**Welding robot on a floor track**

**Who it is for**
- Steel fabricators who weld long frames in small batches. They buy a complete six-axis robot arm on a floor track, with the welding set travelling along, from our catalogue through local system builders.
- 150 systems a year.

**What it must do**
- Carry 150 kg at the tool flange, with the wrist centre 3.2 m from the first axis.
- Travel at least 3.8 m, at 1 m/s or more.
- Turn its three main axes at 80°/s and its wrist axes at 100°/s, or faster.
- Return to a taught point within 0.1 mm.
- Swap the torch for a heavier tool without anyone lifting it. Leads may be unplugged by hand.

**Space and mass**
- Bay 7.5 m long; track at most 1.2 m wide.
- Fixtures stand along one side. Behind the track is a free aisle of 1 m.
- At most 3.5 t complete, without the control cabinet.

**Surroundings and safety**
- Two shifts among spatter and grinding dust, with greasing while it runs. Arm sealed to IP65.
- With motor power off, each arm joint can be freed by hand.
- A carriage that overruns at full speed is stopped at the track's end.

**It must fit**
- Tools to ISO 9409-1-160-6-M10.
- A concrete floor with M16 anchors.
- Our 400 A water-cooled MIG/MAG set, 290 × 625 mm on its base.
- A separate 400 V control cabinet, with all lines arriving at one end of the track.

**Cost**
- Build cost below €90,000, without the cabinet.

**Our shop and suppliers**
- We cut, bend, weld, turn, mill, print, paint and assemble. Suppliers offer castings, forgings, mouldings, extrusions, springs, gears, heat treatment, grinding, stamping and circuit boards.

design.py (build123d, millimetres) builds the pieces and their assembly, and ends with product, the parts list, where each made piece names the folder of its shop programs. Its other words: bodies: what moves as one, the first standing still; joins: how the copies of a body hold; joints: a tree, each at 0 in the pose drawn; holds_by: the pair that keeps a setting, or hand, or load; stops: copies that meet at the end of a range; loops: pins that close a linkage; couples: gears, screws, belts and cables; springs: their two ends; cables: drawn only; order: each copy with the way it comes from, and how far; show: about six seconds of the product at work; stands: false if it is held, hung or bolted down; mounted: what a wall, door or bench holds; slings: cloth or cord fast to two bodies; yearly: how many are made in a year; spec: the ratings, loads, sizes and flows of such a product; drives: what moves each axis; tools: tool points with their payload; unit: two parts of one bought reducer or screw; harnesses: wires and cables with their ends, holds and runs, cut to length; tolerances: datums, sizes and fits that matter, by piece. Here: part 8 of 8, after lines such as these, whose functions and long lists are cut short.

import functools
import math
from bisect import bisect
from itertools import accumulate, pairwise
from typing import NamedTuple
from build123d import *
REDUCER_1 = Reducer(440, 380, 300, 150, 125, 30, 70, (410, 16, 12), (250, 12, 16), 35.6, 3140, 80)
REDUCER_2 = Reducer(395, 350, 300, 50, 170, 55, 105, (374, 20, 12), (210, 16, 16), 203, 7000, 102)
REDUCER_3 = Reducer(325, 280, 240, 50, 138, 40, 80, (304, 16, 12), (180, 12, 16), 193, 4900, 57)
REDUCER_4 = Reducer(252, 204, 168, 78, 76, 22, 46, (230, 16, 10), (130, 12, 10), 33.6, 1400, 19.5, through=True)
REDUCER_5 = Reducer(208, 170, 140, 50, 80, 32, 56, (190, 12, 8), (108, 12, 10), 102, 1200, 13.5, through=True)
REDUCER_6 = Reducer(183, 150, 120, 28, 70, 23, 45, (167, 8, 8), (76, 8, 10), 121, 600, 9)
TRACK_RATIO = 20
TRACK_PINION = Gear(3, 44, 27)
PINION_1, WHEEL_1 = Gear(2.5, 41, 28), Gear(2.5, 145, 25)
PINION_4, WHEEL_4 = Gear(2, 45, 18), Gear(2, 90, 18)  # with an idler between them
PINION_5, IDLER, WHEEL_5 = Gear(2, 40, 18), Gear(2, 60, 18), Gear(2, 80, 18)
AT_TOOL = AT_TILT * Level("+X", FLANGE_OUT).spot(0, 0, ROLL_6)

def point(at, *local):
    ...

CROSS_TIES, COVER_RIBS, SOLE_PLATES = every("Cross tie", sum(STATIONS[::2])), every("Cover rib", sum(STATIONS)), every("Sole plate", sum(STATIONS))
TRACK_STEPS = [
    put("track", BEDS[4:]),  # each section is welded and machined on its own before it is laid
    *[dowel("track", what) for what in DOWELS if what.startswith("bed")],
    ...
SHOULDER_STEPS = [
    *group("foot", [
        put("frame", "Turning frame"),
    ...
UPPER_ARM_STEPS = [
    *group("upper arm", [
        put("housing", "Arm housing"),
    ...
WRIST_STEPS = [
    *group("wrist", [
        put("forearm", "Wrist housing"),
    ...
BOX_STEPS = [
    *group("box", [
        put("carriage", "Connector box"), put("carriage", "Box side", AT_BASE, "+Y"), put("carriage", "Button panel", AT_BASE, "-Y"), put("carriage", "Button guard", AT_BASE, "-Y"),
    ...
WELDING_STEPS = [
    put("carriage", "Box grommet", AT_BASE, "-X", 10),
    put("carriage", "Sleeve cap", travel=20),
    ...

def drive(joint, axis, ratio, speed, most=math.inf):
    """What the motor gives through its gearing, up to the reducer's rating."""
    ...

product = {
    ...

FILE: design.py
    "drives": [
        drive("track", 7, TRACK_RATIO * 1000 / TRACK_PINION.pitch_r, 1200),
        drive("axis 1", 1, REDUCER_1.ratio * WHEEL_1.teeth / PINION_1.teeth, 100, REDUCER_1.rated),
        drive("axis 2", 2, REDUCER_2.ratio, 90, REDUCER_2.rated),  # beside it the balancer bears up to 8300 N m
        drive("axis 3", 3, REDUCER_3.ratio, 90, REDUCER_3.rated),
        drive("axis 4", 4, REDUCER_4.ratio * WHEEL_4.teeth / PINION_4.teeth, 170, REDUCER_4.rated),
        drive("axis 5", 5, REDUCER_5.ratio * WHEEL_5.teeth / PINION_5.teeth, 120, REDUCER_5.rated),
        drive("axis 6", 6, REDUCER_6.ratio, 190, REDUCER_6.rated),
    ],
    "tools": [{"on": "Tool flange-1", "at": point(AT_TOOL), "payload_kg": 150}],
    "order": TRACK_STEPS + SHOULDER_STEPS + BOX_STEPS + UPPER_ARM_STEPS + WRIST_STEPS + WELDING_STEPS,
    "show": [
        {"move": {"axis 1": -48, "axis 2": 42, "axis 3": 8, "axis 4": 30, "axis 5": -25, "axis 6": 60}, "seconds": 1.3},
        {"move": {"track": -800, "axis 4": -30, "axis 6": -60}, "seconds": 1.8, "steady": True},
        {"move": {"axis 1": -70, "axis 2": 30, "axis 3": 30, "axis 4": 0, "axis 5": -100, "axis 6": 0}, "seconds": 0.8},
        {"move": {"axis 2": 20, "axis 3": 22, "axis 5": -82}, "seconds": 1, "steady": True},
        {"move": {"axis 1": -30, "axis 2": 8, "axis 3": -10, "axis 5": 32}, "seconds": 1},
        {"move": {joint: 0 for joint in ["track", *(f"axis {n}" for n in range(1, 7))]}, "seconds": 0.8},
    ],
    "stands": False,
    "mounted": SOLE_PLATES,
    "spec": {"grams": 3030000, "mates": [["Tool flange-1", "PCD 160"]]},
}
